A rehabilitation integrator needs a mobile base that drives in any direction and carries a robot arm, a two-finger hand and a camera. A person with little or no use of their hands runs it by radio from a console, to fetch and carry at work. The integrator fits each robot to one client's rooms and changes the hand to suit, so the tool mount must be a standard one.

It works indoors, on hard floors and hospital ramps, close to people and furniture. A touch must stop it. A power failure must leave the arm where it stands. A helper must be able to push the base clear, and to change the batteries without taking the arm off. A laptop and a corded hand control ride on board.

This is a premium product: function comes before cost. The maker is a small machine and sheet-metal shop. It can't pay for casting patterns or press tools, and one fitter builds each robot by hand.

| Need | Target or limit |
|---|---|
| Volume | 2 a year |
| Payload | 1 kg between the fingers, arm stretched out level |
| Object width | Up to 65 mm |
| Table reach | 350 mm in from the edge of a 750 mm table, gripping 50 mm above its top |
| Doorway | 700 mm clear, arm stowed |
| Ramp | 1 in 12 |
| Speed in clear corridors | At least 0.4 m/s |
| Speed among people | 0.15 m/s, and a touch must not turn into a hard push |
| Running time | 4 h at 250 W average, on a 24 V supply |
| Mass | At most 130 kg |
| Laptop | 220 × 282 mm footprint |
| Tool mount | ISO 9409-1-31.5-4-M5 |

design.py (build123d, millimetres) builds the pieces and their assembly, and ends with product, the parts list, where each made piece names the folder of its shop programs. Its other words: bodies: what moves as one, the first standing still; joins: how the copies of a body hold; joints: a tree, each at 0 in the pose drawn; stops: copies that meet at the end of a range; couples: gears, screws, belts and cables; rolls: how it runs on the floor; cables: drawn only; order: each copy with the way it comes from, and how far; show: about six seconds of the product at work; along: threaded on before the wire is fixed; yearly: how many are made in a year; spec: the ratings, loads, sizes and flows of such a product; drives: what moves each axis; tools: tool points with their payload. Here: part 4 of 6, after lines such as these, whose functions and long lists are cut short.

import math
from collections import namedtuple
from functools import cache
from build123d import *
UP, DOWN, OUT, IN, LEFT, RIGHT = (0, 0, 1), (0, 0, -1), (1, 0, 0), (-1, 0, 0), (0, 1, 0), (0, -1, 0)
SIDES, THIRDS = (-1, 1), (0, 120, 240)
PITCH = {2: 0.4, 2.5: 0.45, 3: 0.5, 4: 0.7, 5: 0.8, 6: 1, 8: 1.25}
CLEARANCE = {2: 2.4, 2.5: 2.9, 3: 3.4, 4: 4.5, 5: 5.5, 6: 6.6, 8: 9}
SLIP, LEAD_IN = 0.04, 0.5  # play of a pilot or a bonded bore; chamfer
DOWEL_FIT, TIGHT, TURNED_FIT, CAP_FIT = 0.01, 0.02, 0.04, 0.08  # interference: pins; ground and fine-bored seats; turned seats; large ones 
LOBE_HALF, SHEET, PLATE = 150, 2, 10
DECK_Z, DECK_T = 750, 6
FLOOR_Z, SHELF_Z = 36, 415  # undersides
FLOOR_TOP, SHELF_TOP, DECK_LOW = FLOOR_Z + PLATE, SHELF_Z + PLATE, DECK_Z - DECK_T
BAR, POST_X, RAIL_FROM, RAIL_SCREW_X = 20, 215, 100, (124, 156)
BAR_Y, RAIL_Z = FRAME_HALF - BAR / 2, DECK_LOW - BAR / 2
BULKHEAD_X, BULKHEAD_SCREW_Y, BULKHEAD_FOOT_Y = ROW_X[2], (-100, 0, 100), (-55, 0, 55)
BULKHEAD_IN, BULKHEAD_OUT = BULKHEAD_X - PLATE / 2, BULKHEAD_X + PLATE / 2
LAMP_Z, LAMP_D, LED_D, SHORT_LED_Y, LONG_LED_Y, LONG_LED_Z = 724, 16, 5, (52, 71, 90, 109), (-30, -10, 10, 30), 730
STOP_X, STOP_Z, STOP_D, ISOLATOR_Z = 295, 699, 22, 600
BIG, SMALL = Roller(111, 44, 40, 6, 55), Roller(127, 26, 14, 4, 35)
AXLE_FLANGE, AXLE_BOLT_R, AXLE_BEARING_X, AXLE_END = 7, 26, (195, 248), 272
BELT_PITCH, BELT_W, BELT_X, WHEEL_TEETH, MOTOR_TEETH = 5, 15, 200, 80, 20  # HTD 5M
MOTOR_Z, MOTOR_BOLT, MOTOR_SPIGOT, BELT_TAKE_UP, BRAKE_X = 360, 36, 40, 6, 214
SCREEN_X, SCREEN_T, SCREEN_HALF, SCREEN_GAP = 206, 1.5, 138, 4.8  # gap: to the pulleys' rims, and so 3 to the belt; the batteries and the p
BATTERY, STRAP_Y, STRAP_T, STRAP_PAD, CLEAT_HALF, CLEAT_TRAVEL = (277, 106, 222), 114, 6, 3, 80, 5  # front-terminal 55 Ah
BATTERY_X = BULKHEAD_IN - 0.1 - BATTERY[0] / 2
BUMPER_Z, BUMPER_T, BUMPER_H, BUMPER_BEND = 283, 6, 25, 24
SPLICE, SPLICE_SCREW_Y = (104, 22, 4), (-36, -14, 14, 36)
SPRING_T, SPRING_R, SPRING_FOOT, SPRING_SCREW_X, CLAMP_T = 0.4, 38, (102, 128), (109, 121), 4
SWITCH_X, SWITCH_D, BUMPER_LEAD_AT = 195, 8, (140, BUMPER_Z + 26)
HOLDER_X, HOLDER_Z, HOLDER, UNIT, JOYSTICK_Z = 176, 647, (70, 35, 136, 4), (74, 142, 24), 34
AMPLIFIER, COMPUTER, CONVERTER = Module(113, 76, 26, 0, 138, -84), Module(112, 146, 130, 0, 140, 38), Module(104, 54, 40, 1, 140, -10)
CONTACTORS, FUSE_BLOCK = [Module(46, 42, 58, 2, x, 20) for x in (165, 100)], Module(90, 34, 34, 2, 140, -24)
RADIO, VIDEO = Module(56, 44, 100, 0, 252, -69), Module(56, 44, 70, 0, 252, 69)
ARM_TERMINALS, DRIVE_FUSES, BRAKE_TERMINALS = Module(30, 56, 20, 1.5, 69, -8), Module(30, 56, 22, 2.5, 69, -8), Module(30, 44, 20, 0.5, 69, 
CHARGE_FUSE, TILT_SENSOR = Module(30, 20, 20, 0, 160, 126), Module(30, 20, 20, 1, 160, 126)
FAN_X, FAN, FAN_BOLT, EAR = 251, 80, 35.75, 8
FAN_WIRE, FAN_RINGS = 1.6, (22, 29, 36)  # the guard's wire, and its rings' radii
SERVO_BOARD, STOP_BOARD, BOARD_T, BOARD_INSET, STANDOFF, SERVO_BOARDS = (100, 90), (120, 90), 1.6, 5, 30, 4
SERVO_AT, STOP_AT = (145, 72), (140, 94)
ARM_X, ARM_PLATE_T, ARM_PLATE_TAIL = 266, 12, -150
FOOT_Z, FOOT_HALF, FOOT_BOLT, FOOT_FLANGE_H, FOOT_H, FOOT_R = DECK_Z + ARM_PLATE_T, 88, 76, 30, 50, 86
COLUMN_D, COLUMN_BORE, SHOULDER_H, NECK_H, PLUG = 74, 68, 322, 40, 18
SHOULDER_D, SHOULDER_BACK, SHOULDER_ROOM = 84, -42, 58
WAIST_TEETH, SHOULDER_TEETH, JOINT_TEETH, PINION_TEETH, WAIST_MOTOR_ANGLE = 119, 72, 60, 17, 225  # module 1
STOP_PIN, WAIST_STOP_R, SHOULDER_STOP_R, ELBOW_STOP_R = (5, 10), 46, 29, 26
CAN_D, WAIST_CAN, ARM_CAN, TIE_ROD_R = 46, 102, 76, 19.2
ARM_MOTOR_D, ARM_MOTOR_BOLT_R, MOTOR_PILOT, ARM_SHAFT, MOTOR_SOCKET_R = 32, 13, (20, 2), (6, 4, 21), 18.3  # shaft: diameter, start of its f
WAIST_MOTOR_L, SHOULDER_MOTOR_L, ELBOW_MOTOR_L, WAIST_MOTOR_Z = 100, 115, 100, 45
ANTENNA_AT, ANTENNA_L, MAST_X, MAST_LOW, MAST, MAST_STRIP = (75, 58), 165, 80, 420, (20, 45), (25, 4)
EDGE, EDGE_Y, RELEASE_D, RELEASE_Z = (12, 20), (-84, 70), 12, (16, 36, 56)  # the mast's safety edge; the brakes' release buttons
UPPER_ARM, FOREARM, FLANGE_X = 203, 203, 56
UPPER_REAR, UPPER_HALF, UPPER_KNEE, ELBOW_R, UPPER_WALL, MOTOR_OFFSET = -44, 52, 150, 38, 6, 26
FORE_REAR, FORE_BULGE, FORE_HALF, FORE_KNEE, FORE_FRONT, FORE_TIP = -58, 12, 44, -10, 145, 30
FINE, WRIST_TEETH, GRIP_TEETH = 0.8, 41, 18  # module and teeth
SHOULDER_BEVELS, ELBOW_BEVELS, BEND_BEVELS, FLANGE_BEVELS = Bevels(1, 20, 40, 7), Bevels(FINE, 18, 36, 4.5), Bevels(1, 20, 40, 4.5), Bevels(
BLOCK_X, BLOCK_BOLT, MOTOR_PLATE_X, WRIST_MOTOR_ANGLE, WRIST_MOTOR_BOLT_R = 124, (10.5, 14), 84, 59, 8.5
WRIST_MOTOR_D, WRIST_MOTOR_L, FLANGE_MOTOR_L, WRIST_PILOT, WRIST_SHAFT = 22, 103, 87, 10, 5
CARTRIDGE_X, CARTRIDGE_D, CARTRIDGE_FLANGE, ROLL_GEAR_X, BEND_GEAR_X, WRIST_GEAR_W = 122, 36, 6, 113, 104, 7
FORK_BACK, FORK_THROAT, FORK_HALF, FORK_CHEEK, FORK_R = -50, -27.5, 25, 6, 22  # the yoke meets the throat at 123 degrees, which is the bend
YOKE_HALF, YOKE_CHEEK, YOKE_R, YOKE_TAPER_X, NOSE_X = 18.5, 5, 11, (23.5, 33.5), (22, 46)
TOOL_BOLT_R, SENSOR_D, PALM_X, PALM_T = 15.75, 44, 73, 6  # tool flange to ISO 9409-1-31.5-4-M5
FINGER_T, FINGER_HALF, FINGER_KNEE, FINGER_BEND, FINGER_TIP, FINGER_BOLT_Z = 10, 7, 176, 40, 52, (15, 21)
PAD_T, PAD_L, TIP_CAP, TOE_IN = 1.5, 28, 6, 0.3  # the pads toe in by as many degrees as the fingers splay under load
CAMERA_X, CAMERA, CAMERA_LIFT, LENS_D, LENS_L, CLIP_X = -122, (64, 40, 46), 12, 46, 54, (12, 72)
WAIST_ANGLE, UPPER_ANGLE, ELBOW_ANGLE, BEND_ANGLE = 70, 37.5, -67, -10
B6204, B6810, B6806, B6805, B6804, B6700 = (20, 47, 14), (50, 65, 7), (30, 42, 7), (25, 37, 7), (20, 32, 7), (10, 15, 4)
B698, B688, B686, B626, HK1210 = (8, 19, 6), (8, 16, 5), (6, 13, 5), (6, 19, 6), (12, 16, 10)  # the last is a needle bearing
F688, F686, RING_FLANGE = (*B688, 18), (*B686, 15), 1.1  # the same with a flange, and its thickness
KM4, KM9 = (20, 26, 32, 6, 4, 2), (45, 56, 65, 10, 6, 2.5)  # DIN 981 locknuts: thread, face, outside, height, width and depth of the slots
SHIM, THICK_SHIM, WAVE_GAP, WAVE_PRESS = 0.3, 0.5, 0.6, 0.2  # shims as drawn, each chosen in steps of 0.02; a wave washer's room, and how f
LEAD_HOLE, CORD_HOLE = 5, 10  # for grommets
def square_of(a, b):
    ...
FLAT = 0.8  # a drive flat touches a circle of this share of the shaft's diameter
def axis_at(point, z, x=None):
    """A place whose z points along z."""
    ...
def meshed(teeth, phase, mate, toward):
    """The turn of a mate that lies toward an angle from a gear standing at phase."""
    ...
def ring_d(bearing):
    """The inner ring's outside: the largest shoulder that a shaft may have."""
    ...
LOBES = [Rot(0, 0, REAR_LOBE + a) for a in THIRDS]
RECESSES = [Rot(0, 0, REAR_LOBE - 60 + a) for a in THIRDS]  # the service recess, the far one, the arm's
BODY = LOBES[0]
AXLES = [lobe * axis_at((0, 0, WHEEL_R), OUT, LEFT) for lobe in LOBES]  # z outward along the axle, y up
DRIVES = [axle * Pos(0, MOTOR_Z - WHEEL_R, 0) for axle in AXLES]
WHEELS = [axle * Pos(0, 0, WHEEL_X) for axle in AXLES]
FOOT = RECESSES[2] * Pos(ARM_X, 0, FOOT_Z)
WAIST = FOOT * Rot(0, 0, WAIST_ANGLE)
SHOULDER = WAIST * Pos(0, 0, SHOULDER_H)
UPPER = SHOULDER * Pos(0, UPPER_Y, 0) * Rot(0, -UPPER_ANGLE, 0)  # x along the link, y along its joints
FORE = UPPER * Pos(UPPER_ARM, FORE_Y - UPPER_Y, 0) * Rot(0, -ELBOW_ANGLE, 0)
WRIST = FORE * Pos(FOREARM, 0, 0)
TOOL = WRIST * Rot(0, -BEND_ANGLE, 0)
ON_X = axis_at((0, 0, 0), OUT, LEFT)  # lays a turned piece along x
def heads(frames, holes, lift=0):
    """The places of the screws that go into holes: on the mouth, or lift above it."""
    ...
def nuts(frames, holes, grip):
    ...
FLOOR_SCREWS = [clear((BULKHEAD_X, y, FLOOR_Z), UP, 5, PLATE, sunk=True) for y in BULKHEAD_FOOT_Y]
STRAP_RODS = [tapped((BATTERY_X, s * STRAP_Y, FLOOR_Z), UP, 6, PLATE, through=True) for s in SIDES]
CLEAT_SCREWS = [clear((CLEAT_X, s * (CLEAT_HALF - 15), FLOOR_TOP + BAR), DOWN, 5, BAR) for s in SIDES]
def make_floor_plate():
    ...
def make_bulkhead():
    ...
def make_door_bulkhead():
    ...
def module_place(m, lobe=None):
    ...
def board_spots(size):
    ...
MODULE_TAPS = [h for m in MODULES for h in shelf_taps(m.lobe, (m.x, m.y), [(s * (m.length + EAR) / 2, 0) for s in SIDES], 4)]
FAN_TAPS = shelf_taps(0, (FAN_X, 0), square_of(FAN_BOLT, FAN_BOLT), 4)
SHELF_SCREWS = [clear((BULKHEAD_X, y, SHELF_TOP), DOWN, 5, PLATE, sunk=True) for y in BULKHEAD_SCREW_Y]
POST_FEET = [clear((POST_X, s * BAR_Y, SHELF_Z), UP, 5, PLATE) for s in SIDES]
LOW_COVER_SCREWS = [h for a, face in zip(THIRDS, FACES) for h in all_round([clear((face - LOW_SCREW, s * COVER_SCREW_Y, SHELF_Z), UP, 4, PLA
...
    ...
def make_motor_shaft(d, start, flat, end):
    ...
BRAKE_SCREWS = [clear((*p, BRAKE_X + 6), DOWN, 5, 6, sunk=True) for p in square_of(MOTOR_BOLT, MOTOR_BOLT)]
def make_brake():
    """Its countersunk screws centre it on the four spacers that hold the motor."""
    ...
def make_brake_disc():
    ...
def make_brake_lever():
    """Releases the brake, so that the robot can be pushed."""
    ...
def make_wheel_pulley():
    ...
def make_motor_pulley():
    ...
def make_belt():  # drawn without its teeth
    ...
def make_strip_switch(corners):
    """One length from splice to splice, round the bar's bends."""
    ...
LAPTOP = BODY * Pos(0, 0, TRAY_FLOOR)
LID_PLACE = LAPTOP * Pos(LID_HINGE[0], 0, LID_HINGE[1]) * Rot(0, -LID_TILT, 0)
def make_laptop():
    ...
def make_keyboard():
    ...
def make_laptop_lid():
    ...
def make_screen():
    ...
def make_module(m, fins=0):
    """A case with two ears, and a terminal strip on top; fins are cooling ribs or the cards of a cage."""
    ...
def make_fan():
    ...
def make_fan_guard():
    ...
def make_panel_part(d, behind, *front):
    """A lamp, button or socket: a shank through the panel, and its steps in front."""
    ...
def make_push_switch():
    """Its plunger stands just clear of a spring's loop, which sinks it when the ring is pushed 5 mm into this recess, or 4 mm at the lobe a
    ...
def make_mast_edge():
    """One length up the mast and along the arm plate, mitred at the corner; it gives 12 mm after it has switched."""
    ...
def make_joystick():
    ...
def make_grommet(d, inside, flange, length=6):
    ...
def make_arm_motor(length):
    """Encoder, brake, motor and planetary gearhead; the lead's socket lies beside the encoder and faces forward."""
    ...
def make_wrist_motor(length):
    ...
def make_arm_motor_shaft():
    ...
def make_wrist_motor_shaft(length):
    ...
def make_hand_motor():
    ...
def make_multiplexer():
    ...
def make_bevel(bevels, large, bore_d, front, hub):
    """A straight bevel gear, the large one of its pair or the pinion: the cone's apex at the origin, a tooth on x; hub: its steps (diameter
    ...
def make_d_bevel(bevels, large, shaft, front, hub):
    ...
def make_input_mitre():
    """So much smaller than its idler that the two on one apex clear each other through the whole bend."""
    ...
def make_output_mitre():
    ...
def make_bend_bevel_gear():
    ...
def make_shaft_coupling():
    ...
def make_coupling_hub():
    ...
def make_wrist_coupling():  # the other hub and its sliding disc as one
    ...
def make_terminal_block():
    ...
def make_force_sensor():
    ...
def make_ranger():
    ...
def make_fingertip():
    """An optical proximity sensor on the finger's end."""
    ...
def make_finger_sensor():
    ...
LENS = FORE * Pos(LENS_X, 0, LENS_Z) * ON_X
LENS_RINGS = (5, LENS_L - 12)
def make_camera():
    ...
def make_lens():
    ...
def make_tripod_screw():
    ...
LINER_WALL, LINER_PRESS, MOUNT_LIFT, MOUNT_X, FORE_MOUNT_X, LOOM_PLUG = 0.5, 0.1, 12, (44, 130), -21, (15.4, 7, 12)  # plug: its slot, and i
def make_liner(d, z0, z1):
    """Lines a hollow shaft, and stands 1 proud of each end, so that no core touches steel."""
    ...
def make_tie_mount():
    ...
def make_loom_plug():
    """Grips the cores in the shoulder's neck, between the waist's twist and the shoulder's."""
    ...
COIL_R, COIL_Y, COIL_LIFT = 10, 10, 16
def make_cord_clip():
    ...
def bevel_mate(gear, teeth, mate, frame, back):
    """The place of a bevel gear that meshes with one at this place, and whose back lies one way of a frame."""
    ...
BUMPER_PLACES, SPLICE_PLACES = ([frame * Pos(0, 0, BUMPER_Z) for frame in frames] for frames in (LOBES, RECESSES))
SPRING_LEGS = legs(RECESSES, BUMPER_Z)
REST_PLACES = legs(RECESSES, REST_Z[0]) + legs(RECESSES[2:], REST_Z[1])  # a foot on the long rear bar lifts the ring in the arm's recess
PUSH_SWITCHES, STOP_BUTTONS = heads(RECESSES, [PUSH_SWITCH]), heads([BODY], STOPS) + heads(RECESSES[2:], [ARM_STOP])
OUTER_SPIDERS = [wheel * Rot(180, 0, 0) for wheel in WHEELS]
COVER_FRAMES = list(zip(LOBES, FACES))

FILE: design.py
SERVO_LEVELS = [LOBES[1] * Pos(*SERVO_AT, SHELF_TOP + k * (STANDOFF + BOARD_T)) for k in range(SERVO_BOARDS + 1)]
STOP_LEVELS = [LOBES[2] * Pos(*STOP_AT, SHELF_TOP + k * (STANDOFF + BOARD_T)) for k in range(2)]
BATTERIES = [BODY * Pos(BATTERY_X, s * BATTERY[1] / 2, FLOOR_TOP) * Rot(0, 0, 180) for s in SIDES]
# The link joins the two inner poles, so that the pack's plus and minus stand 162 mm apart; every pole is hooded.
PLUS_POLE, MINUS_POLE = BATTERIES[0] * Pos(*POLE_AT[1], POLE_Z), BATTERIES[1] * Pos(*POLE_AT[0], POLE_Z) * Rot(0, 0, 180)
LINK = BODY * Pos(BATTERY_X - POLE_AT[0][0], 0, FLOOR_TOP + POLE_Z) * Rot(0, 0, 90)
FUSE_LUG, FUSE_BUSH = PLUS_POLE * Pos(0, 0, FUSE_H), PLUS_POLE * Pos(0, 0, FUSE_H + LUG_T)
STRAP = BODY * Pos(BATTERY_X, 0, BATTERY_TOP + 0.8 * STRAP_PAD)  # its pad is squeezed by a fifth
DOOR_BULKHEADS = [LOBES[1], LOBES[2] * Pos(2 * BULKHEAD_X, 0, 0) * Rot(0, 0, 180)]  # both are cut away toward the arm's recess
FAN_PLACE = BODY * Pos(FAN_X, 0, SHELF_TOP)
PINIONS = [frame * Rot(0, 0, turn) for frame, turn in zip(PINION_FRAMES, PINION_TURNS)]
FORE_X, TOOL_X = FORE * ON_X, TOOL * ON_X
BLOCK_AXIS, PIN_AXIS = UPPER * Pos(0, 0, MOTOR_OFFSET) * ON_X, TOOL * axis_at((0, 0, 0), LEFT)
SHOULDER_BEVEL, ELBOW_BEVEL = (bevel_mate(gear, pair.gear, pair.pinion, UPPER, IN) for gear, pair in zip(PINIONS, (SHOULDER_BEVELS, ELBOW_BEVELS)))
BEND_BEVEL = bevel_mate(PIN_AXIS, BEND_BEVELS.gear, BEND_BEVELS.pinion, WRIST, IN)
IDLER = bevel_mate(TOOL_X, FLANGE_BEVELS.pinion, FLANGE_BEVELS.gear, WRIST, RIGHT)
INPUT_MITRE = bevel_mate(IDLER, FLANGE_BEVELS.gear, FLANGE_BEVELS.pinion, WRIST, IN)
SHOULDER_LINE, ELBOW_LINE, BEND_LINE, FLANGE_LINE = (  # each turned as its bevel pinion, with z along its link
    gear * Pos(0, 0, x) * Rot(180, 0, 0) for gear, x in ((SHOULDER_BEVEL, PINION_AT[0][0]), (ELBOW_BEVEL, PINION_AT[1][0]), (BEND_BEVEL, FOREARM), (INPUT_MITRE, FOREARM)))
JOYSTICK = UNIT_PLACE * Pos(0, JOYSTICK_Z, UNIT[2])
SHAFT_FACE = FORE_SEAM + 5  # of the elbow shaft's flange, in the forearm
TIE_MOUNTS = [*[UPPER * axis_at((x, UPPER_FLOOR, 0), RIGHT) for x in MOUNT_X], FORE * axis_at((FORE_MOUNT_X, SHAFT_FACE, 0), LEFT)]
WAIST_MOTOR_TURN = FOOT * Pos(*WAIST_MOTOR_AT, WAIST_MOTOR_Z) * Rot(0, 0, meshed(WAIST_TEETH, WAIST_ANGLE, PINION_TEETH, WAIST_MOTOR_ANGLE)) * Rot(180, 0, 0)
WRIST_MOTOR_TURNS = [motor * Rot(0, 0, meshed(WRIST_TEETH, 0, PINION_TEETH, s * WRIST_MOTOR_ANGLE)) for motor, s in zip(WRIST_MOTORS, (1, -1))]
GRIP_TURN, WAIST_GEAR_PLACE = TOOL_X * Rot(0, 0, 90), WAIST * Pos(0, 0, WAIST_GEAR_Z)
WAIST_SOCKET, PLUG_PLACE = WAIST_MOTOR * Rot(0, 0, 90), heads([WAIST_CAN_PLACE], [WAIST_PLUG])[0]
KEYS = [WAIST * Pos(B6810[0] / 2, 0, WAIST_KEY_Z), SHOULDER_AXIS * Pos(B6806[0] / 2, 0, SHOULDER_KEY_Y), ELBOW_AXIS * Pos(B6805[0] / 2, 0, JOINT_KEY_Z)]
STOP_PINS = [  # each stands so far out of its hole
    frame * axis_at(h.at, h.along) * Pos(0, 0, -proud) for frame, holes, proud in (
        (FOOT, SLEEVE_STOPS, 4), (WAIST_GEAR_PLACE, WAIST_GEAR.holes, 5), (SHOULDER_AXIS, SHOULDER_GEAR.holes, 4), (FORE, [ELBOW_STOP], 4)) for h in holes]
TIE_NUTS = heads([WAIST_CAN_PLACE], can_holes(WAIST_CAN)) + heads(ARM_CANS, can_holes(ARM_CAN))
NEEDLE_BEARINGS = [WAIST_MOTOR * Pos(0, 0, WAIST_MOTOR_Z - PINION_BOSS[1] - HK1210[2] - 0.2), ARM_MOTORS[0] * Pos(0, 0, MOTOR_BLOCK_L - HK1210[2] - 0.2)]
PADS = [TIP * axis_at((PAD_X, s * (FINGER_Y - PAD_T / 2), 0), (0, -s, 0)) for s in SIDES[::-1]]
LED_PLACES = heads(LOBES[1:], SHORT_LEDS), heads([BODY], LONG_LEDS)
GROMMETS = [*heads(RECESSES[:1], [CORD_GLAND]), *[BODY * Pos(*p, DECK_Z) for p in LAPTOP_LEADS_AT]]
SMALL_GROMMETS = heads(RECESSES, [BUMPER_LEAD]) + heads([TOOL], HAND_INLETS) + heads(RECESSES[2:], [EDGE_LEAD]) + heads(LOBES, [SCREEN_LEAD])
LONG_GROMMETS = heads([FORE], [CORD_OUTLET]) + heads([UNIT_PLACE], [UNIT_CORD])
CORD_TIES = [GROMMETS[0] * Pos(0, 0, -9), *nuts([UNIT_PLACE], [UNIT_CORD], UNIT_CORD.depth), *nuts([FORE], [CORD_OUTLET], UNIT_CORD.depth)]
THREADED_PARTS = [(heads([BODY], STOPS + ISOLATORS), SHEET), ([JOYSTICK], UNIT_WALL), (heads([FOOT], BOX_SOCKETS), 3), (STOP_BUTTONS[2:], SHEET)]

BEARINGS = {  # size, catalogue name, places
    "Wheel": (B6204, "BEARING 6204", [axle * Pos(0, 0, x) for axle in AXLES for x in AXLE_BEARING_X]),
    "Waist": (B6810, "ball bearing 6810-2Z, 50 x 65 x 7", [FOOT * Pos(0, 0, z) for z in WAIST_BEARING_Z]),
    "Shoulder": (B6806, "ball bearing 6806-2Z, 30 x 42 x 7", [SHOULDER_AXIS * Pos(0, 0, y) for y in SHOULDER_BEARING_Y]),
    "Joint": (B6805, "BEARING 6805", [ELBOW_AXIS * Pos(0, 0, z) for z in JOINT_BEARING_Z]),
    "Pinion": (B688, "BEARING 688", [*[frame * Pos(0, 0, -UPPER_FLOOR - B688[2]) for frame in PINION_FRAMES], PINION_FRAMES[1] * Pos(0, 0, UPPER_FLOOR)]),
    "Lid": (B698, "BEARING 698", [PINION_FRAMES[0] * Pos(0, 0, -GEAR_POCKET_Y)]),
    "Shaft": (B626, "BEARING 626", [BLOCK_AXIS * Pos(0, 0, x) for x in BLOCK_BEARING_X]),
    "Roll": (B6804, "BEARING 6804", [FORE_X * Pos(0, 0, x) for x in ROLL_BEARING_X]),
    "Tube": (B6700, "ball bearing 6700-2Z, 10 x 15 x 4", [FORE_X * Pos(0, 0, x) for x in TUBE_BEARING_X]),
    "Fork": (F686, "flanged ball bearing F686-2Z, 6 x 13 x 5", [WRIST * axis_at((0, s * FORK_HALF, 0), (0, -s, 0)) for s in SIDES[::-1]]),
    "Flange": (F688, "flanged ball bearing F688-2Z, 8 x 16 x 5", [TOOL * axis_at((x, 0, 0), along) for x, along in zip(NOSE_X, (OUT, IN))]),
}

SCREWS = {  # catalogue name, places
    "Floor screw": ("ISO10642 M5x20", heads(LOBES, FLOOR_SCREWS)),
    "Cleat screw": ("ISO4762 M5x30", heads([BODY], CLEAT_SCREWS)),
    "Shelf screw": ("ISO10642 M5x20", heads(LOBES, SHELF_SCREWS)),
    "Post screw": ("ISO4762 M5x20", heads(LOBES, POST_FEET)),

    "Deck screw": ("ISO10642 M5x16", heads([BODY], DECK_SCREWS)),
    "Panel screw": ("ISO7380 M4x10", heads(RECESSES[:2], PANEL_SCREWS) + heads(RECESSES[2:], ARM_PANEL_SCREWS)),
    "Door screw": ("ISO7380 M4x10", heads(RECESSES[2:], DOOR_SCREWS)),
    "Low cover screw": ("ISO4762 M4x16", heads([BODY], LOW_COVER_SCREWS)),
    "Top cover screw": ("ISO10642 M4x12", heads([BODY], TOP_COVER_SCREWS)),
    "Axle screw": ("ISO7380 M6x16", heads(AXLES, AXLE_SCREWS)),
    "Guard screw": ("ISO4762 M4x16", heads(AXLES, GUARD_SCREWS)),
    "Screen screw": ("ISO4762 M4x35", heads(LOBES, SCREEN_SCREWS)),
    "Hub screw": ("ISO4762 M6x55", heads(OUTER_SPIDERS, spider_holes(True)[:4])),
    "Rim screw": ("ISO4762 M5x20", heads(OUTER_SPIDERS, spider_holes(True)[4:])),
    "Brake screw": ("ISO10642 M5x16", heads(DRIVES, BRAKE_SCREWS)),
    "Splice screw": ("ISO7380 M4x25", heads(SPLICE_PLACES, SPLICE_HOLES)),
    "Spring screw": ("ISO7380 M4x8", heads(SPRING_LEGS, CLAMP_HOLES, lift=SPRING_T + SHEET)),
    "Rest screw": ("ISO7380 M3x10", heads(REST_PLACES, REST_HOLES, lift=SHEET)),
    "Module screw": ("ISO4762 M4x10", heads([BODY], MODULE_TAPS, lift=2)),
    "Fan screw": ("ISO4762 M4x35", heads([BODY], FAN_TAPS, lift=25 + FAN_WIRE)),
    "Board screw": ("ISO4762 M3x8", [level * Pos(*p, 0) for level, size in ((SERVO_LEVELS[-1], SERVO_BOARD), (STOP_LEVELS[-1], STOP_BOARD)) for p in board_spots(size)]),
    "Tray screw": ("ISO10642 M5x18", heads([BODY], TRAY_HOLES)),
    "Holder screw": ("ISO7380 M4x6", [place * Pos(0, 0, -SHEET) * Rot(180, 0, 0) for place in heads(RECESSES[:1], HOLDER_SCREWS)]),
    "Unit screw": ("ISO10642 M3x8", heads([UNIT_PLACE], UNIT_LID_HOLES)),
    "Plate screw": ("ISO10642 M5x30", heads([FOOT], PLATE_RAIL_SCREWS)),
    "Tail screw": ("ISO10642 M5x18", heads([FOOT], PLATE_TAIL_SCREWS)),
    "Foot bolt": ("ISO4762 M8x30", heads([FOOT], FOOT_BOLTS[:3])),
    "Mast bolt": ("ISO4762 M8x50", heads([FOOT], FOOT_BOLTS[3:])),
    "Column screw": ("ISO10642 M4x12", heads([WAIST], COLUMN_SCREWS)),
    "Fuse screw": ("ISO4017 M6x25", [FUSE_BUSH * Pos(0, 0, BUSH_FLANGE)]),
    "Pole screw": ("ISO4017 M6x12", [*[LINK * Pos(s * LINK_HALF, 0, LUG_T) for s in SIDES], MINUS_POLE * Pos(0, 0, LUG_T)]),
    "Earth screw": ("ISO7380 M5x8", heads([FOOT], [*EARTH_SCREWS, MAST_EARTH])),
    "Box screw": ("ISO4762 M4x12", heads([FOOT], BOX_EARS)),
    "Mast screw": ("ISO10642 M3x8", heads([FOOT], MAST_SCREWS + MAST_TOP_SCREWS)),
    "Sleeve screw": ("ISO10642 M4x12", heads([FOOT], SLEEVE_SCREWS)),
    "Waist motor screw": ("ISO4762 M3x12", heads([FOOT], WAIST_MOTOR_SCREWS)),
    "Shoulder screw": ("ISO4762 M5x12", heads([SHOULDER], SHOULDER_SCREWS)),
    "Shaft screw": ("ISO10642 M5x10", heads([ELBOW_AXIS], SHAFT_SCREWS)),
    "Arm motor screw": ("ISO10642 M3x20", heads(MOTOR_BLOCKS, ARM_MOTOR_SCREWS)),
    "Motor block screw": ("ISO4762 M3x30", heads(MOTOR_BLOCKS, MOTOR_BLOCK_SCREWS)),
    "Block screw": ("ISO4762 M3x30", heads([UPPER], BLOCK_SCREWS)),
    "Upper lid screw": ("ISO4762 M3x16", heads([UPPER], UPPER_LID_SCREWS)),
    "Fore lid screw": ("ISO10642 M3x12", heads([FORE], FORE_LID_SCREWS)),
    "Terminal screw": ("ISO4762 M3x6", [FORE * axis_at((TERMINAL_X, FORE_SEAM + 2, s * 22), LEFT) for s in SIDES]),
    "Wrist motor screw": ("ISO4762 M2x6", heads([FORE], WRIST_MOTOR_SCREWS)),
    "Motor plate screw": ("ISO4762 M3x10", heads([FORE], MOTOR_PLATE_SCREWS)),
    "Case screw": ("ISO4762 M3x16", heads([FORE], CASE_SCREWS)),
    "Pinion screw": ("ISO4026 M3x3", heads(WRIST_MOTOR_TURNS, [PINION_SCREW], lift=FLAT * (WRIST_SHAFT - TIGHT) / 2 + 3 - PINION_HUB / 2)),
    "Coupling screw": ("ISO4026 M3x5", heads([FLANGE_LINE], [HUB_SCREW], lift=FLAT * (WRIST_SHAFT - TIGHT) / 2 + 5 - OLDHAM_D / 2)),
    "Mitre screw": ("ISO4762 M2x6", [FORE_X * Pos(0, 0, FOREARM - MITRE_FRONT + MITRE_WASHER[2])]),
    "Cartridge screw": ("ISO4026 M4x10", heads([FORE], CARTRIDGE_SCREWS, lift=CARTRIDGE_GROOVE / 2 + 9 - FORE_TIP)),
    "Pin screw": ("ISO7380 M4x8", heads([PIN_AXIS], [PIN_SCREW], lift=FORK_HALF + CROSS_PIN.start)),
    "Bracket screw": ("ISO7380 M3x8", heads([FORE], BRACKET_SCREWS)),
    "Sensor screw": ("ISO4762 M5x12", heads([TOOL], SENSOR_SCREWS)),
    "Palm screw": ("ISO10642 M3x12", heads([TOOL], PALM_SCREWS)),
    "Hand screw": ("ISO10642 M3x35", heads([TOOL], HAND_SCREWS)),
    "Hand motor screw": ("ISO4762 M2x8", heads([TOOL], HAND_MOTOR_SCREWS)),
    "Finger screw": ("ISO4762 M2.5x12", heads([TOOL], finger_screws(1) + finger_screws(-1))),
    "Ranger screw": ("ISO7380 M3x8", heads([TOOL], RANGER_SCREWS)),
}


def each(places, piece):
    return [place * piece for place in places]


def screws(name):
    return each(SCREWS[name][1], make_screw(SCREWS[name][0]))


def inner_rings(name):
    return each(BEARINGS[name][2], make_inner_ring(BEARINGS[name][0]))


def outer_rings(name):
    return each(BEARINGS[name][2], make_outer_ring(BEARINGS[name][0]))


def behind(places, wall=SHEET):
    return [place * Pos(0, 0, -wall) * Rot(180, 0, 0) for place in places]


if __name__ == "__main__":
    assembly = Compound(children=[
        BODY * make_floor_plate(),  # Floor plate-1
        BODY * make_bulkhead(),  # Bulkhead-1
        *each(DOOR_BULKHEADS, make_door_bulkhead()),  # Door bulkhead
        BODY * make_shelf(),  # Shelf-1
        *each([lobe * Pos(POST_X, s * BAR_Y, 0) for lobe in LOBES for s in SIDES], make_post()),  # Post
        *each([lobe * Pos(0, s * BAR_Y, RAIL_Z) for lobe in LOBES for s in SIDES], make_rail()),  # Rail
        BODY * make_deck(),  # Deck-1
        RECESSES[0] * make_service_panel(),  # Service panel-1
        RECESSES[1] * make_panel(),  # Panel-1
        RECESSES[2] * make_arm_panel(),  # Arm panel-1
        RECESSES[2] * make_battery_door(),  # Battery door-1
        BODY * make_long_cover(),  # Long cover-1
        *each(LOBES[1:], make_short_cover()),  # Short cover
        *each([p for lobe, face in COVER_FRAMES for p in nuts([lobe], clinch_holes(face), SHEET)], make_clinch_nut()),  # Clinch nut
        *each(STOP_BUTTONS, make_panel_part(STOP_D, 34, (26, 6), (16, 10), (24, 20))),  # Stop button
        *each(heads([BODY], ISOLATORS), make_panel_part(STOP_D, 44, (30, 4), (14, 18))),  # Isolator
        *each([place for places, wall in THREADED_PARTS for place in behind(places, wall)], make_nut(STOP_D, 26, 4)),  # Panel nut
        *each(heads(LOBES[1:], LAMPS), make_panel_part(LAMP_D, 20, (22, 3), (17, 6))),  # Lamp
        *each(behind(heads(LOBES[1:], LAMPS)), make_nut(LAMP_D, 19, 3)),  # Lamp nut
        *each(behind(LED_PLACES[1] + LED_PLACES[0]), make_nut(LED_D, 8, 2.5)),  # Light nut
        *each(LED_PLACES[0], make_panel_part(LED_D, 10, (8, 1.5))),  # Status light
        *each(LED_PLACES[1], make_panel_part(LED_D, 10, (8, 1.5))),  # Battery light
        *each(heads(RECESSES[:1], [JACK]), make_panel_part(JACK.d, 14, (17, 2), (11, 4))),  # Charging socket
        *each(behind(heads(RECESSES[:1], [JACK])), make_nut(JACK.d, 15, 3)),  # Socket nut
        *each(GROMMETS, make_grommet(CORD_HOLE, 4.4, (14, 3))),  # Grommet
        *each(SMALL_GROMMETS, make_grommet(LEAD_HOLE, 3.8, (8, 1.5))),  # Small grommet
        *each(LONG_GROMMETS, make_grommet(LEAD_HOLE, 3.8, (8, 1.5), UNIT_CORD.depth)),  # Long grommet
        *each(CORD_TIES, make_bush(7, 3, 3)),  # Cord tie
        *each(BATTERIES, make_battery()),  # Battery
        PLUS_POLE * make_battery_fuse(),  # Battery fuse-1
        FUSE_LUG * make_lug(FUSE_BORE),  # Fuse lug-1
        FUSE_BUSH * make_fuse_bush(),  # Fuse bush-1
        PLUS_POLE * make_boot(-LUG_L - 1, FUSE_HALF[0] + 0.5, FUSE_HALF[1], FUSE_H + LUG_BARREL + 0.5, skirt=4.5),  # Fuse boot-1
        MINUS_POLE * make_lug(POLE_HOLE),  # Pole lug-1
        MINUS_POLE * make_boot(-LUG_L - 1, LUG_HALF + 0.5, LUG_HALF, LUG_BARREL + 0.5, skirt=-4),  # Pole boot-1
        LINK * make_link_bar(),  # Link bar-1
        LINK * make_boot(-LINK_HALF - LUG_HALF - 0.5, LINK_HALF + LUG_HALF + 0.5, LUG_HALF, 7),  # Link boot-1
        BODY * make_battery_cleat(),  # Battery cleat-1
        STRAP * make_battery_strap(),  # Battery strap-1
        STRAP * make_strap_pad(),  # Strap pad-1
        *each([BODY * Pos(*h.at[:2], FLOOR_Z + STRAP_ROD_L) for h in STRAP_RODS], make_rod(6, -STRAP_ROD_L, 0)),  # Strap rod
        *each(nuts([BODY], STRAP_RODS, PLATE) + nuts([STRAP], STRAP_HOLES, STRAP_T) + heads([STRAP], STRAP_HOLES), make_nut(*STRAP_NUT)),  # Strap nut
        *each(nuts([BODY], STRAP_RODS, PLATE + STRAP_NUT[2]), make_bush(*ROD_HOSE)),  # Rod hose
        *each(AXLES, make_stub_axle()),  # Stub axle
        *each(AXLES, make_axle_spacer()),  # Axle spacer
        *each([axle * Pos(0, 0, AXLE_NUT_X) for axle in AXLES], make_ring_nut(*KM4)),  # Axle nut
        *each(AXLES, make_hub()),  # Hub
        *each(AXLES, make_hub_cap()),  # Hub cap
        *each(WHEELS, make_inner_spider()),  # Inner spider
        *each(OUTER_SPIDERS, make_outer_spider()),  # Outer spider
        *each(roller_places(BIG), make_big_tyre()),  # Big tyre
        *each(roller_places(BIG), make_big_core()),  # Big core
        *each([p * Pos(0, 0, -BIG.pin_length / 2) for p in roller_places(BIG)], make_dowel(BIG.pin, BIG.pin_length)),  # Big pin
        *each(roller_places(SMALL), make_small_tyre()),  # Small tyre
        *each(roller_places(SMALL), make_small_core()),  # Small core
        *each([p * Pos(0, 0, -SMALL.pin_length / 2) for p in roller_places(SMALL)], make_dowel(SMALL.pin, SMALL.pin_length)),  # Small pin
        *each(AXLES, make_wheel_pulley()),  # Wheel pulley
        *each(DRIVES, make_motor_pulley()),  # Motor pulley
        *each(AXLES, make_belt()),  # Belt
        *each(AXLES, make_nip_guard()),  # Nip guard
        *each(LOBES, make_wheel_screen()),  # Wheel screen
        *each(nuts(LOBES, SCREEN_SCREWS, SCREEN_T), make_bush(8, CLEARANCE[4], SCREEN_X - BULKHEAD_OUT)),  # Screen spacer
        *each(DRIVES, make_wheel_motor()),  # Wheel motor
        *each(DRIVES, make_motor_shaft(MOTOR_SHAFT, WHEEL_MOTOR_X[2] + 10.1, BELT_X - 10, BRAKE_X + 22)),  # Wheel motor shaft
        *each([drive * Pos(*p, BULKHEAD_OUT) for drive in DRIVES for p in square_of(MOTOR_BOLT, MOTOR_BOLT)], make_standoff(*BRAKE_STANDOFF)),  # Brake spacer
        *each(DRIVES, make_brake()),  # Brake
        *each(DRIVES, make_brake_disc()),  # Brake disc
        *each(DRIVES, make_brake_lever()),  # Brake lever
        BUMPER_PLACES[0] * make_rear_bumper(),  # Rear bumper-1
        *each(BUMPER_PLACES[1:], make_front_bumper()),  # Front bumper
        *each(SPLICE_PLACES + [place * Pos(-SPLICE[2] - BUMPER_T - SPRING_T, 0, 0) for place in SPLICE_PLACES], make_splice()),  # Splice
        *each(SPLICE_PLACES, make_bumper_spring()),  # Bumper spring
        *each(SPRING_LEGS, make_spring_clamp()),  # Spring clamp
        *each(REST_PLACES, make_bumper_rest()),  # Bumper rest
        *each(SPLICE_PLACES, make_bumper_stop()),  # Bumper stop
        *each(PUSH_SWITCHES, make_push_switch()),  # Push switch
        *each(behind(PUSH_SWITCHES), make_nut(SWITCH_D, 11, 2.5)),  # Switch nut
        BUMPER_PLACES[0] * make_strip_switch(REAR_CORNERS),  # Rear strip-1
        *each(BUMPER_PLACES[1:], make_strip_switch(FRONT_CORNERS)),  # Long strip
        *each([module_place(AMPLIFIER, k) for k in range(3)], make_module(AMPLIFIER, fins=6)),  # Wheel amplifier
        module_place(COMPUTER) * make_module(COMPUTER, fins=8),  # Computer-1
        module_place(CONVERTER) * make_module(CONVERTER, fins=4),  # Converter-1
        *each(map(module_place, CONTACTORS), make_module(CONTACTORS[0])),  # Contactor
        module_place(FUSE_BLOCK) * make_module(FUSE_BLOCK),  # Fuse block-1
        module_place(DRIVE_FUSES) * make_module(DRIVE_FUSES),  # Drive fuses-1
        module_place(ARM_TERMINALS) * make_module(ARM_TERMINALS),  # Arm terminals-1
        module_place(BRAKE_TERMINALS) * make_module(BRAKE_TERMINALS),  # Brake terminals-1
        module_place(CHARGE_FUSE) * make_module(CHARGE_FUSE),  # Charge fuse-1
        module_place(TILT_SENSOR) * make_module(TILT_SENSOR),  # Tilt sensor-1
        module_place(RADIO) * make_module(RADIO),  # Radio-1
        module_place(VIDEO) * make_module(VIDEO),  # Video sender-1
        FAN_PLACE * make_fan(),  # Fan-1
        FAN_PLACE * Pos(0, 0, 25) * make_fan_guard(),  # Fan guard-1
        *each([level * Pos(*p, 0) for levels, size in ((SERVO_LEVELS, SERVO_BOARD), (STOP_LEVELS, STOP_BOARD)) for level in levels[:-1] for p in board_spots(size)], make_standoff(*BOARD_STANDOFF)),  # Standoff
        *each([level * Pos(0, 0, -BOARD_T) for level in SERVO_LEVELS[1:]], make_servo_board()),  # Servo board
        STOP_LEVELS[1] * Pos(0, 0, -BOARD_T) * make_stop_board(),  # Stop board-1
        BODY * make_tray(),  # Tray-1
        LAPTOP * make_laptop(),  # Laptop-1
        LAPTOP * make_keyboard(),  # Keyboard-1
        LID_PLACE * make_laptop_lid(),  # Laptop lid-1
        LID_PLACE * make_screen(),  # Screen-1
        HOLDER_PLACE * make_holder(),  # Holder-1
        *each(nuts([HOLDER_PLACE], HOLDER_PINS, -4), make_dowel(4, 8)),  # Holder pin
        UNIT_PLACE * make_unit_case(),  # Unit case-1
        UNIT_PLACE * make_unit_lid(),  # Unit lid-1
        *each([UNIT_PLACE * Pos(*p, 0) for p in MAGNET_AT], make_rod(MAGNET[0], 0, MAGNET[1])),  # Magnet
        JOYSTICK * make_joystick(),  # Joystick-1
        FOOT * make_arm_plate(),  # Arm plate-1
        FOOT * make_mast(),  # Mast-1
        FOOT * make_mast_strip(),  # Mast strip-1
        FOOT * make_mast_edge(),  # Mast edge-1
        FOOT * make_junction_box(),  # Junction box-1

        *each(heads([FOOT], BOX_SOCKETS), make_panel_part(STOP_D, 16, (28, 4), (24, 30), (14, 42))),  # Connector
        *each(heads([FOOT], RELEASES), make_panel_part(RELEASE_D, 12, (16, 2))),  # Release button
        *each(behind(heads([FOOT], RELEASES), 3), make_nut(RELEASE_D, 15, 3)),  # Release nut
        FOOT * Pos(*ANTENNA_AT, FOOT_FLANGE_H) * make_panel_part(6, 8, (11, 22), (8, 60), (6, ANTENNA_L - 10), (8, ANTENNA_L)),  # Antenna-1
        FOOT * make_foot(),  # Foot-1
        *each([FOOT * Pos(*p, -ARM_PLATE_T + 1) for p in FOOT_DOWEL_AT], make_dowel(6, 20)),  # Foot dowel
        FOOT * make_sleeve(),  # Sleeve-1
        WAIST * make_spindle(),  # Spindle-1
        WAIST * make_column(),  # Column-1
        WAIST_GEAR_PLACE * make_waist_gear(),  # Waist gear-1
        WAIST_GEAR_PLACE * Rot(180, 0, 0) * make_ring_nut(*KM9),  # Waist nut-1
        *each(KEYS, make_key()),  # Key
        *each(STOP_PINS, make_dowel(*STOP_PIN)),  # Stop pin
        *each(NEEDLE_BEARINGS, make_bush(HK1210[1], HK1210[0] + SLIP, HK1210[2])),  # Needle bearing
        WAIST_MOTOR_TURN * make_waist_pinion(),  # Waist pinion-1
        WAIST_SOCKET * make_arm_motor(WAIST_MOTOR_L),  # Waist motor-1
        WAIST_MOTOR_TURN * make_arm_motor_shaft(),  # Waist motor shaft-1
        WAIST_CAN_PLACE * make_waist_can(),  # Waist can-1
        PLUG_PLACE * make_panel_part(WAIST_PLUG.d + 0.1, 2.5, (24, 12), (12, 17)),  # Motor plug-1
        SHOULDER * make_shoulder(),  # Shoulder-1
        SHOULDER * axis_at((0, SHOULDER_BACK + 6, 0), RIGHT) * make_shoulder_cap(),  # Shoulder cap-1
        SHOULDER_AXIS * make_shoulder_shaft(),  # Shoulder shaft-1
        SHOULDER_AXIS * make_liner(SHAFT_BORE, SHOULDER_SHAFT.start, SHOULDER_SHAFT.inner[-1][1]),  # Shoulder liner-1
        SHOULDER * Pos(0, CABLE_WAY[1], -NECK_H - PLUG) * make_loom_plug(),  # Loom plug-1
        SHOULDER_AXIS * Pos(*SHOULDER_DOWEL_AT, SHAFT_WALL_Y - STOP_PIN[1] / 2) * make_dowel(*STOP_PIN),  # Shaft dowel-1
        SHOULDER_AXIS * make_shoulder_spacer(),  # Shoulder spacer-1
        SHOULDER_AXIS * make_shoulder_gear(),  # Shoulder gear-1
        SHOULDER_AXIS * Pos(0, 0, SHOULDER_NUT_Y) * make_shoulder_nut(),  # Shoulder nut-1
        PINIONS[0] * make_shoulder_pinion(),  # Shoulder pinion-1
        PINIONS[0] * make_d_bevel(SHOULDER_BEVELS, True, BEVEL_SEAT, SHOULDER_SEAT_Z[0], [(20, SHOULDER_SEAT_Z[1])]),  # Shoulder bevel gear-1
        SHOULDER_BEVEL * make_d_bevel(SHOULDER_BEVELS, False, ARM_SHAFT[0], 13.5, [(HK1210[0], 32)]),  # Shoulder bevel pinion-1
        ELBOW_AXIS * make_joint_shaft(),  # Joint shaft-1
        ELBOW_AXIS * make_liner(ELBOW_BORE, *[z for _, z in JOINT_SHAFT.inner]),  # Elbow liner-1
        *each(TIE_MOUNTS, make_tie_mount()),  # Tie mount
        ELBOW_AXIS * make_joint_gear(),  # Joint gear-1
        ELBOW_AXIS * make_joint_spacer(),  # Joint spacer-1
        ELBOW_AXIS * Pos(0, 0, JOINT_NUT_Z) * make_joint_nut(),  # Joint nut-1
        PINIONS[1] * make_joint_pinion(),  # Joint pinion-1
        PINIONS[1] * make_d_bevel(ELBOW_BEVELS, True, BEVEL_SEAT, ELBOW_SEAT_Z[0], [(18, ELBOW_SEAT_Z[1])]),  # Bevel gear-1
        ELBOW_BEVEL * make_d_bevel(ELBOW_BEVELS, False, B626[0], 10.5, [(11, BEVEL_BACK - SHIM)]),  # Bevel pinion-1
        BLOCK_AXIS * Pos(0, 0, BLOCK_FRONT) * make_bush(10, B626[0] + 0.1, SHIM),  # Pinion shim-1
        BLOCK_AXIS * Pos(0, 0, BLOCK_BEARING_X[0] - BLOCK_SPACER) * make_bush(9, B626[0] + 0.1, BLOCK_SPACER),  # Shaft spacer-1
        PINION_FRAMES[0] * Pos(0, 0, SHOULDER_PINION.z1) * make_bush(11, B698[0] + 0.1, THICK_SHIM),  # Shoulder shim-1
        PINION_FRAMES[1] * Pos(0, 0, UPPER_FLOOR + B688[2]) * make_bush(B688[1] - 0.2, 12, SHIM),  # Elbow shim-1
        PINION_FRAMES[0] * Pos(0, 0, -UPPER_FLOOR - B688[2] - WAVE_GAP) * make_wave_washer(B688[1], 12),  # Shoulder wave washer-1
        PINION_FRAMES[1] * Pos(0, 0, -UPPER_FLOOR) * make_wave_washer(10.8, B688[0] + 0.2),  # Elbow wave washer-1
        *each(MOTOR_BLOCKS, make_motor_block()),  # Motor block
        SHOULDER_MOTOR * make_motor_shim(),  # Motor shim-1
        SHOULDER_MOTOR * make_arm_motor(SHOULDER_MOTOR_L),  # Shoulder motor-1
        SHOULDER_LINE * Pos(0, 0, MOTOR_FACE_X - SHIM) * make_arm_motor_shaft(),  # Shoulder motor shaft-1
        ARM_MOTORS[1] * make_arm_motor(ELBOW_MOTOR_L),  # Elbow motor-1
        ELBOW_LINE * Pos(0, 0, MOTOR_FACE_X) * make_arm_motor_shaft(),  # Elbow motor shaft-1
        *each(ARM_CANS, make_arm_can()),  # Arm can
        *each([nut * Pos(0, 0, 5) for nut in TIE_NUTS[:3]], make_rod(3, -115, 0)),  # Waist tie rod
        *each([nut * Pos(0, 0, 4) for nut in TIE_NUTS[3:]], make_rod(3, -85, 0)),  # Tie rod
        *each(TIE_NUTS, make_nut(3, 5.5, 2.4)),  # Tie nut
        ELBOW_LINE * make_shaft_coupling(),  # Shaft coupling-1
        ELBOW_LINE * make_drive_shaft(),  # Drive shaft-1
        UPPER * make_shaft_block(),  # Shaft block-1
        *each(nuts([UPPER], BLOCK_STOPS, -3.5), make_dowel(3, 8)),  # Block stop
        UPPER * make_upper_arm(),  # Upper arm-1
        UPPER * make_upper_lid(),  # Upper lid-1
        *each([UPPER * axis_at((x, -UPPER_FLOOR - 6.5, z), LEFT) for x, z in UPPER_DOWEL_AT], make_dowel(3, 12)),  # Lid dowel
        *each(heads([UPPER], [STOP_PAD]), make_panel_part(4, 6, (18, 9), (13, 13))),  # Stop pad
        FORE * make_forearm(),  # Forearm-1
        FORE * make_fore_lid(),  # Fore lid-1
        FORE * Pos(TERMINAL_X, FORE_SEAM, 0) * make_terminal_block(),  # Terminal block-1
        FORE * make_motor_plate(),  # Motor plate-1
        FORE * make_gear_case(),  # Gear case-1
        *each(nuts([FORE], CASE_DOWELS, -3.5), make_dowel(3, 8)),  # Case dowel
        *each(nuts([FORE], CASE_BUSH_SEATS, 0), make_bush(CASE_BUSH[0] + TIGHT, CASE_BUSH[1] + SLIP, CASE_BUSH[2])),  # Case bush
        WRIST_MOTORS[0] * make_wrist_motor(WRIST_MOTOR_L),  # Roll motor-1
        WRIST_MOTOR_TURNS[0] * make_wrist_motor_shaft(15),  # Roll motor shaft-1
        WRIST_MOTORS[1] * make_wrist_motor(WRIST_MOTOR_L),  # Bend motor-1
        WRIST_MOTOR_TURNS[1] * make_wrist_motor_shaft(15),  # Bend motor shaft-1
        WRIST_MOTORS[2] * make_wrist_motor(FLANGE_MOTOR_L),  # Flange motor-1
        FLANGE_LINE * Pos(0, 0, MOTOR_PLATE_X) * make_wrist_motor_shaft(9.5),  # Flange motor shaft-1
        WRIST_MOTOR_TURNS[0] * make_roll_pinion(),  # Roll pinion-1
        WRIST_MOTOR_TURNS[1] * make_bend_pinion(),  # Bend pinion-1
        FLANGE_LINE * make_coupling_hub(),  # Coupling hub-1
        FLANGE_LINE * make_wrist_coupling(),  # Wrist coupling-1
        FORE_X * make_cartridge(),  # Cartridge-1
        FORE_X * make_roll_tube(),  # Roll tube-1
        FORE_X * make_roll_gear(),  # Roll gear-1
        BEND_LINE * make_bend_tube(),  # Bend tube-1
        FORE_X * make_bend_gear(),  # Bend gear-1
        *each([FORE_X * Pos(0, 0, x) for x in (BEND_GEAR_X, BEND_TUBE_END - TUBE_BUSH[1])], make_bush(TUBE_BUSH[0] + TIGHT, FLANGE_SHAFT_D + SLIP, TUBE_BUSH[1])),  # Tube bush
        FLANGE_LINE * make_flange_shaft(),  # Flange shaft-1
        WRIST * make_fork(),  # Fork-1
        TOOL * make_yoke(),  # Yoke-1
        PIN_AXIS * make_cross_pin(),  # Cross pin-1
        *each([TOOL * axis_at((0, s * YOKE_HALF, 0), (0, s, 0)) for s in SIDES[::-1]], make_bush(8, F686[0] + 0.1, FORK_HALF - F686[2] - YOKE_HALF)),  # Fork spacer
        BEND_BEVEL * make_d_bevel(BEND_BEVELS, False, B6700[0], MITRE_BACK + 0.2, [(15, BEND_PINION_BACK - 0.6), (ring_d(B6700), BEND_PINION_BACK)]),  # Bend bevel pinion-1
        PIN_AXIS * make_bend_bevel_gear(),  # Bend bevel gear-1
        TOOL * axis_at(BEVEL_DOWEL.at, BEVEL_DOWEL.along) * make_dowel(BEVEL_DOWEL.d, BEVEL_DOWEL_L),  # Bevel dowel-1
        INPUT_MITRE * make_input_mitre(),  # Input mitre-1
        FORE_X * Pos(0, 0, FOREARM - MITRE_FRONT) * make_bush(*MITRE_WASHER),  # Mitre washer-1
        PIN_AXIS * Rot(180, 0, 0) * make_idler_sleeve(),  # Idler sleeve-1
        IDLER * make_bevel(FLANGE_BEVELS, True, IDLER_BORE, IDLER_FRONT, [(14, YOKE_GAP - THRUST_WASHER)]),  # Idler mitre-1
        IDLER * Pos(0, 0, YOKE_GAP - THRUST_WASHER) * make_bush(14, IDLER_BORE + 0.1, THRUST_WASHER),  # Thrust washer-1
        TOOL_X * make_output_mitre(),  # Output mitre-1
        TOOL_X * axis_at((0, MITRE_HUB / 2, MITRE_PIN.at[2]), RIGHT) * make_dowel(MITRE_PIN.d, MITRE_HUB),  # Mitre pin-1
        TOOL_X * make_tool_flange(),  # Tool flange-1
        TOOL_X * Pos(TOOL_BOLT_R, 0, FLANGE_X - 6) * make_dowel(5, 10),  # Flange dowel-1
        TOOL * make_force_sensor(),  # Force sensor-1
        TOOL * make_palm(),  # Palm-1
        TOOL * make_hand_body(),  # Hand body-1
        TOOL * make_hand_lid(),  # Hand lid-1
        TOOL * make_hand_motor(),  # Hand motor-1
        TOOL * make_multiplexer(),  # Multiplexer-1
        GRIP_TURN * make_motor_shaft(4, HAND_FLOOR - 9.9, GRIP_PINION.z0, GRIP_PINION.z1),  # Hand motor shaft-1
        GRIP_TURN * make_grip_pinion(),  # Grip pinion-1
        *each(HAND_SIDES[::-1], make_rack()),  # Rack
        *each([TOOL * axis_at((HAND_FLOOR, *h.at[1:]), OUT) for h in RACK_PINS], make_dowel(3, 8)),  # Rack pin
        TOOL * make_left_finger(),  # Left finger-1
        TOOL * make_right_finger(),  # Right finger-1
        *each([TIP, TIP * Rot(180, 0, 0)], make_fingertip()),  # Fingertip
        *each(PADS, make_grip_pad()),  # Grip pad
        TOOL * Pos(142, RACK_END, 2) * Rot(0, -FINGER_BEND, 0) * make_finger_sensor(),  # Finger sensor-1
        TOOL * make_ranger(),  # Ranger-1
        FORE * make_camera_bracket(),  # Camera bracket-1
        FORE * make_camera(),  # Camera-1
        LENS * make_lens(),  # Lens-1
        *each([LENS * Pos(0, 0, z) for z in LENS_RINGS], make_bush(LENS_D, LENS_D - 6, 3.4)),  # Lens ring
        *each(heads([FORE], [CAMERA_SCREW]), make_tripod_screw()),  # Tripod screw
        *each([FORE * Pos(x, COIL_Y, fore_top(x)) * Rot(0, FORE_SLOPE, 0) for x in CLIP_X], make_cord_clip()),  # Cord clip
        *inner_rings("Wheel"),  # Wheel inner ring
        *outer_rings("Wheel"),  # Wheel outer ring
        *inner_rings("Waist"),  # Waist inner ring
        *outer_rings("Waist"),  # Waist outer ring
        *inner_rings("Shoulder"),  # Shoulder inner ring
        *outer_rings("Shoulder"),  # Shoulder outer ring
        *inner_rings("Joint"),  # Joint inner ring
        *outer_rings("Joint"),  # Joint outer ring
        *inner_rings("Pinion"),  # Pinion inner ring
        *outer_rings("Pinion"),  # Pinion outer ring
        *inner_rings("Lid"),  # Lid inner ring
        *outer_rings("Lid"),  # Lid outer ring
        *inner_rings("Shaft"),  # Shaft inner ring
        *outer_rings("Shaft"),  # Shaft outer ring
        *inner_rings("Roll"),  # Roll inner ring
        *outer_rings("Roll"),  # Roll outer ring
        *inner_rings("Tube"),  # Tube inner ring
        *outer_rings("Tube"),  # Tube outer ring
        *inner_rings("Fork"),  # Fork inner ring
        *outer_rings("Fork"),  # Fork outer ring
        *inner_rings("Flange"),  # Flange inner ring
        *outer_rings("Flange"),  # Flange outer ring
        *screws("Floor screw"),  # Floor screw
        *screws("Cleat screw"),  # Cleat screw
        *screws("Shelf screw"),  # Shelf screw
        *screws("Post screw"),  # Post screw
        *screws("Deck screw"),  # Deck screw
        *screws("Panel screw"),  # Panel screw
        *screws("Door screw"),  # Door screw
        *screws("Low cover screw"),  # Low cover screw
        *screws("Top cover screw"),  # Top cover screw
        *screws("Axle screw"),  # Axle screw
        *screws("Guard screw"),  # Guard screw
        *screws("Screen screw"),  # Screen screw
        *screws("Hub screw"),  # Hub screw
        *screws("Rim screw"),  # Rim screw
        *screws("Brake screw"),  # Brake screw
        *screws("Splice screw"),  # Splice screw
        *screws("Spring screw"),  # Spring screw
        *screws("Rest screw"),  # Rest screw
        *screws("Module screw"),  # Module screw
        *screws("Fan screw"),  # Fan screw
        *screws("Board screw"),  # Board screw
        *screws("Tray screw"),  # Tray screw
        *screws("Holder screw"),  # Holder screw
        *screws("Unit screw"),  # Unit screw
        *screws("Plate screw"),  # Plate screw
        *screws("Tail screw"),  # Tail screw
        *screws("Foot bolt"),  # Foot bolt
        *screws("Mast bolt"),  # Mast bolt
        *screws("Column screw"),  # Column screw
        *screws("Fuse screw"),  # Fuse screw
        *screws("Pole screw"),  # Pole screw
        *screws("Earth screw"),  # Earth screw
        *screws("Box screw"),  # Box screw
        *screws("Mast screw"),  # Mast screw
        *screws("Sleeve screw"),  # Sleeve screw
        *screws("Waist motor screw"),  # Waist motor screw
        *screws("Shoulder screw"),  # Shoulder screw
        *screws("Shaft screw"),  # Shaft screw
        *screws("Arm motor screw"),  # Arm motor screw
        *screws("Motor block screw"),  # Motor block screw
        *screws("Block screw"),  # Block screw
        *screws("Upper lid screw"),  # Upper lid screw
        *screws("Fore lid screw"),  # Fore lid screw
        *screws("Terminal screw"),  # Terminal screw
        *screws("Wrist motor screw"),  # Wrist motor screw
        *screws("Motor plate screw"),  # Motor plate screw
        *screws("Case screw"),  # Case screw
        *screws("Pinion screw"),  # Pinion screw
        *screws("Coupling screw"),  # Coupling screw
        *screws("Mitre screw"),  # Mitre screw
        *screws("Cartridge screw"),  # Cartridge screw
        *screws("Pin screw"),  # Pin screw
        *screws("Bracket screw"),  # Bracket screw
        *screws("Sensor screw"),  # Sensor screw
        *screws("Palm screw"),  # Palm screw
        *screws("Hand screw"),  # Hand screw
        *screws("Hand motor screw"),  # Hand motor screw
        *screws("Finger screw"),  # Finger screw
        *screws("Ranger screw"),  # Ranger screw
    ])


# ---------------------------------------------------------------- Pieces

ALU, SHEET_ALU, STEEL, GEAR_STEEL = "aluminium 6061-T6", "aluminium 5052-H32", "steel C45", "alloy steel 42CrMo4"
CREAM, BRUSHED, BLUE, BLACK, BARE = "#d9d7c3 paint", "#b9c0c8 anodised aluminium", "#24408f anodised aluminium", "#19191b anodised aluminium", "aluminium"
MADE = {
    (ALU, BARE): "Shelf, Post, Rail, Battery strap, Battery cleat, Axle spacer, Shaft block, Motor block, Motor plate, Gear case, Shoulder spacer, Joint spacer, Spindle",
    (ALU, "#8d8f90 anodised aluminium"): "Deck",
    (SHEET_ALU, BRUSHED): "Panel, Service panel, Arm panel, Battery door, Short cover, Long cover, Camera bracket",
    (ALU, BRUSHED): "Hub cap, Splice, Bumper rest, Bumper stop, Arm plate, Mast strip, Unit case, Unit lid",
    (ALU, "#a39e88 anodised aluminium"): "Fork, Yoke",
    (ALU, BLACK): "Floor plate, Bulkhead, Door bulkhead, Hub, Inner spider, Outer spider",
    (SHEET_ALU, BLACK): "Front bumper, Rear bumper, Wheel screen",
    (ALU, CREAM): "Foot, Sleeve, Column, Shoulder, Shoulder cap, Upper arm, Upper lid, Forearm, Fore lid, Waist can, Arm can",
    (ALU, "#8a6a4a anodised aluminium"): "Cartridge",
    (ALU, "#a8321f anodised aluminium"): "Mast",
    (ALU, BLUE): "Palm, Hand body, Hand lid",
    (ALU, "#5f9bdc anodised aluminium"): "Left finger, Right finger",
    ("mild steel S235", "#26337f paint"): "Holder",
    ("stainless steel 304", "stainless steel"): "Spring clamp, Motor shim, Bend tube",
    ("stainless spring steel 301", "stainless steel"): "Bumper spring",
    (STEEL, "blackened steel"): "Stub axle, Shoulder shaft, Shoulder nut, Joint shaft, Joint nut, Roll tube, Cross pin",
    (GEAR_STEEL, "blackened steel"): "Drive shaft, Flange shaft, Tool flange",  # from quenched and tempered bar
    (GEAR_STEEL, "steel"): "Waist gear, Shoulder gear, Shoulder pinion, Joint gear, Joint pinion, Roll gear, Bend gear, Roll pinion, Bend pinion, Grip pinion",
    ("case-hardening steel 16MnCr5", "steel"): "Waist pinion",
    ("brass C360", "brass"): "Rack",
    ("phosphor bronze", "bronze"): "Idler sleeve",
    ("rubber NR", "#e4e0d0 rubber"): "Grip pad",
    ("PA6", "#6b5230 plastic"): "Big core, Small core",
    ("rubber NR", "#241f1c rubber"): "Big tyre, Small tyre",
    ("acetal (POM)", "#26292a plastic"): "Tray",
    ("PA12", "#3a342c plastic"): "Junction box",
    ("PA12", "black plastic"): "Nip guard",
    ("FR4", "green"): "Servo board, Stop board",
}
pieces = {name: {"folder": name.lower().replace(" ", "_"), "material": material, "finish": finish} for (material, finish), names in MADE.items() for name in names.split(", ")}


def thread(d, start, end, male=False, pitch=None):
    return {"male": male, "d": d, "pitch": pitch or PITCH[d], "from": list(start), "to": list(end)}


def along_axis(d, pitch, z0, z1, male=False):
    return [thread(d, (0, 0, z0), (0, 0, z1), male, pitch)]


def buy(name, what, finish, material, grams=None, **more):
    pieces[name] = {"bought": what, "finish": finish, "material": material, **({"grams": grams} if grams else {}), **more}


def buy_motor(name, what, grams, shaft_grams, threads):
    buy(name, what, "#2a2a2c paint", "steel", grams, threads=threads)
    buy(name + " shaft", what, "steel", "steel", shaft_grams)


def standoff_threads(d, flats, length, stud, socket):
    return along_axis(d, PITCH[d], 0, -stud, male=True) + along_axis(d, PITCH[d], length, length - socket)


for name, planned in (("Stub axle", AXLE_THREAD), ("Spindle", SPINDLE_THREAD), ("Shoulder shaft", SHOULDER_THREAD), ("Joint shaft", JOINT_THREAD)):
    pieces[name]["threads"] = along_axis(*planned, male=True)
for name, planned, nut in (("Shoulder nut", SHOULDER_THREAD, SHOULDER_NUT), ("Joint nut", JOINT_THREAD, JOINT_NUT)):
    pieces[name]["threads"] = along_axis(*planned[:2], 0, nut.outer[-1][1])
pieces["Bumper spring"]["flexible"] = True
pieces.update({name: {"bought": size} for name, (size, _) in SCREWS.items()})
for name in SCREWS:
    pieces[name]["finish"] = "blackened steel" if name in ("Panel screw", "Door screw", "Earth screw", "Hub screw", "Rim screw") else "stainless steel"

pieces.update({f"{name} {ring} ring": {"bought": size, "material": "steel", "finish": "steel"} for name, (_, size, _) in BEARINGS.items() for ring in ("inner", "outer")})
pieces.update({name: {"bought": size} for name, size in {
    "Clinch nut": "CLINCH M4", "Strap rod": "ROD M6x255", "Strap nut": "ISO4032 M6", "Magnet": "MAGNET 20x3",
    "Big pin": "ISO2338 6x55", "Foot dowel": "ISO2338 6x20", "Lid dowel": "ISO2338 3x12", "Flange dowel": "ISO2338 5x10", "Rack pin": "ISO2338 3x8", "Bevel dowel": "ISO2338 3x8",
    "Shaft dowel": "ISO2338 5x10", "Case dowel": "ISO2338 3x8", "Block stop": "ISO2338 3x8", "Holder pin": "ISO2338 4x8", "Waist tie rod": "ROD M3x115", "Tie rod": "ROD M3x85", "Tie nut": "ISO4032 M3",
    "Mitre pin": "ISO2338 2.5x12", "Mitre washer": "ISO7089 M2",
}.items()})
PANEL_THREAD = along_axis(STOP_D, 1, 0, -12, male=True)
buy("Stop button", "emergency stop button 22 mm, latching, normally closed, 24 V 3 A", "#b5301c plastic", "plastic", 35, threads=PANEL_THREAD)
buy("Isolator", "battery isolator switch with 50 A circuit breaker, 22 mm", "black plastic", "plastic", 45, threads=PANEL_THREAD)
buy("Joystick", "three-axis thumb joystick with enable button, 5 V", "chrome", "zinc", 70, threads=PANEL_THREAD)
buy("Connector", "circular connector, keyed socket with its plug, 22 mm", "#3b3d38 paint", "aluminium", 55, threads=PANEL_THREAD)
buy("Panel nut", "panel nut M22x1", "black plastic", "plastic", threads=along_axis(STOP_D, 1, 0, 4))
buy("Lamp", "reset push button 16 mm with red lamp, normally open, 24 V", "#a03a22 plastic", "plastic", threads=along_axis(LAMP_D, 1, 0, -12, male=True))
buy("Lamp nut", "panel nut M16x1", "black plastic", "plastic", threads=along_axis(LAMP_D, 1, 0, 3))
buy("Status light", "LED indicator 5 mm, 5 V", "#30302c plastic", "plastic", threads=along_axis(LED_D, 0.5, 0, -8, male=True))
buy("Battery light", "LED indicator 5 mm, red, 5 V", "#b5604c plastic", "plastic", threads=along_axis(LED_D, 0.5, 0, -8, male=True))
buy("Light nut", "panel nut M5x0.5", "nickel", "brass", threads=along_axis(LED_D, 0.5, 0, 2.5))
buy("Charging socket", "charging socket, keyed, 24 V 8 A, with a contact that the plug opens", "nickel", "brass", threads=along_axis(JACK.d, 1, 0, -10, male=True))
buy("Socket nut", "panel nut M12x1", "nickel", "brass", threads=along_axis(JACK.d, 1, 0, 3))
buy("Release button", "flush push button 12 mm, momentary, normally open, 24 V 2 A", "#d8b21c plastic", "plastic", threads=along_axis(RELEASE_D, 1, 0, -10, male=True))
buy("Release nut", "panel nut M12x1", "nickel", "brass", threads=along_axis(RELEASE_D, 1, 0, 3))
buy("Motor plug", "keyed motor plug, 10 pins", "black plastic", "plastic")
buy("Grommet", "cord grommet 10 mm", "black rubber", "rubber")
buy("Small grommet", "cord grommet 5 mm", "black rubber", "rubber")
buy("Long grommet", "cord grommet 5 mm, 9 long", "black rubber", "rubber")
buy("Cord tie", "cable tie 3 mm", "black plastic", "plastic")
buy("Battery", "sealed lead-acid battery 12 V 55 Ah, front terminals M6", "#3c3f42 plastic", "lead", 17300, threads=[thread(6, (*p, POLE_Z), (*p, POLE_Z - 12)) for p in POLE_AT])
buy("Battery fuse", "battery terminal fuse 60 A, 58 V", "#8a2a20 plastic", "plastic", 30)
buy("Fuse lug", "crimp ring lug for 10 mm2, 9 mm hole", "tin", "copper")
buy("Fuse bush", "insulating shoulder bush for M6, glass-filled PPS", "black plastic", "plastic")
buy("Pole lug", "crimp ring lug for 10 mm2, M6", "tin", "copper")
buy("Link bar", "battery link 18 x 2, M6 holes 50 apart", "tin", "copper")
buy("Fuse boot", "clip-on insulating boot for a battery terminal fuse", "#a02018 rubber", "rubber")
buy("Pole boot", "clip-on insulating boot for a battery lug", "black rubber", "rubber")
buy("Link boot", "clip-on insulating boot for a battery link", "black rubber", "rubber")
buy("Strap pad", "self-adhesive sponge rubber strip 30 x 3", "black rubber", "rubber")
buy("Rod hose", "rubber hose 6 x 16, 214 long", "black rubber", "rubber")
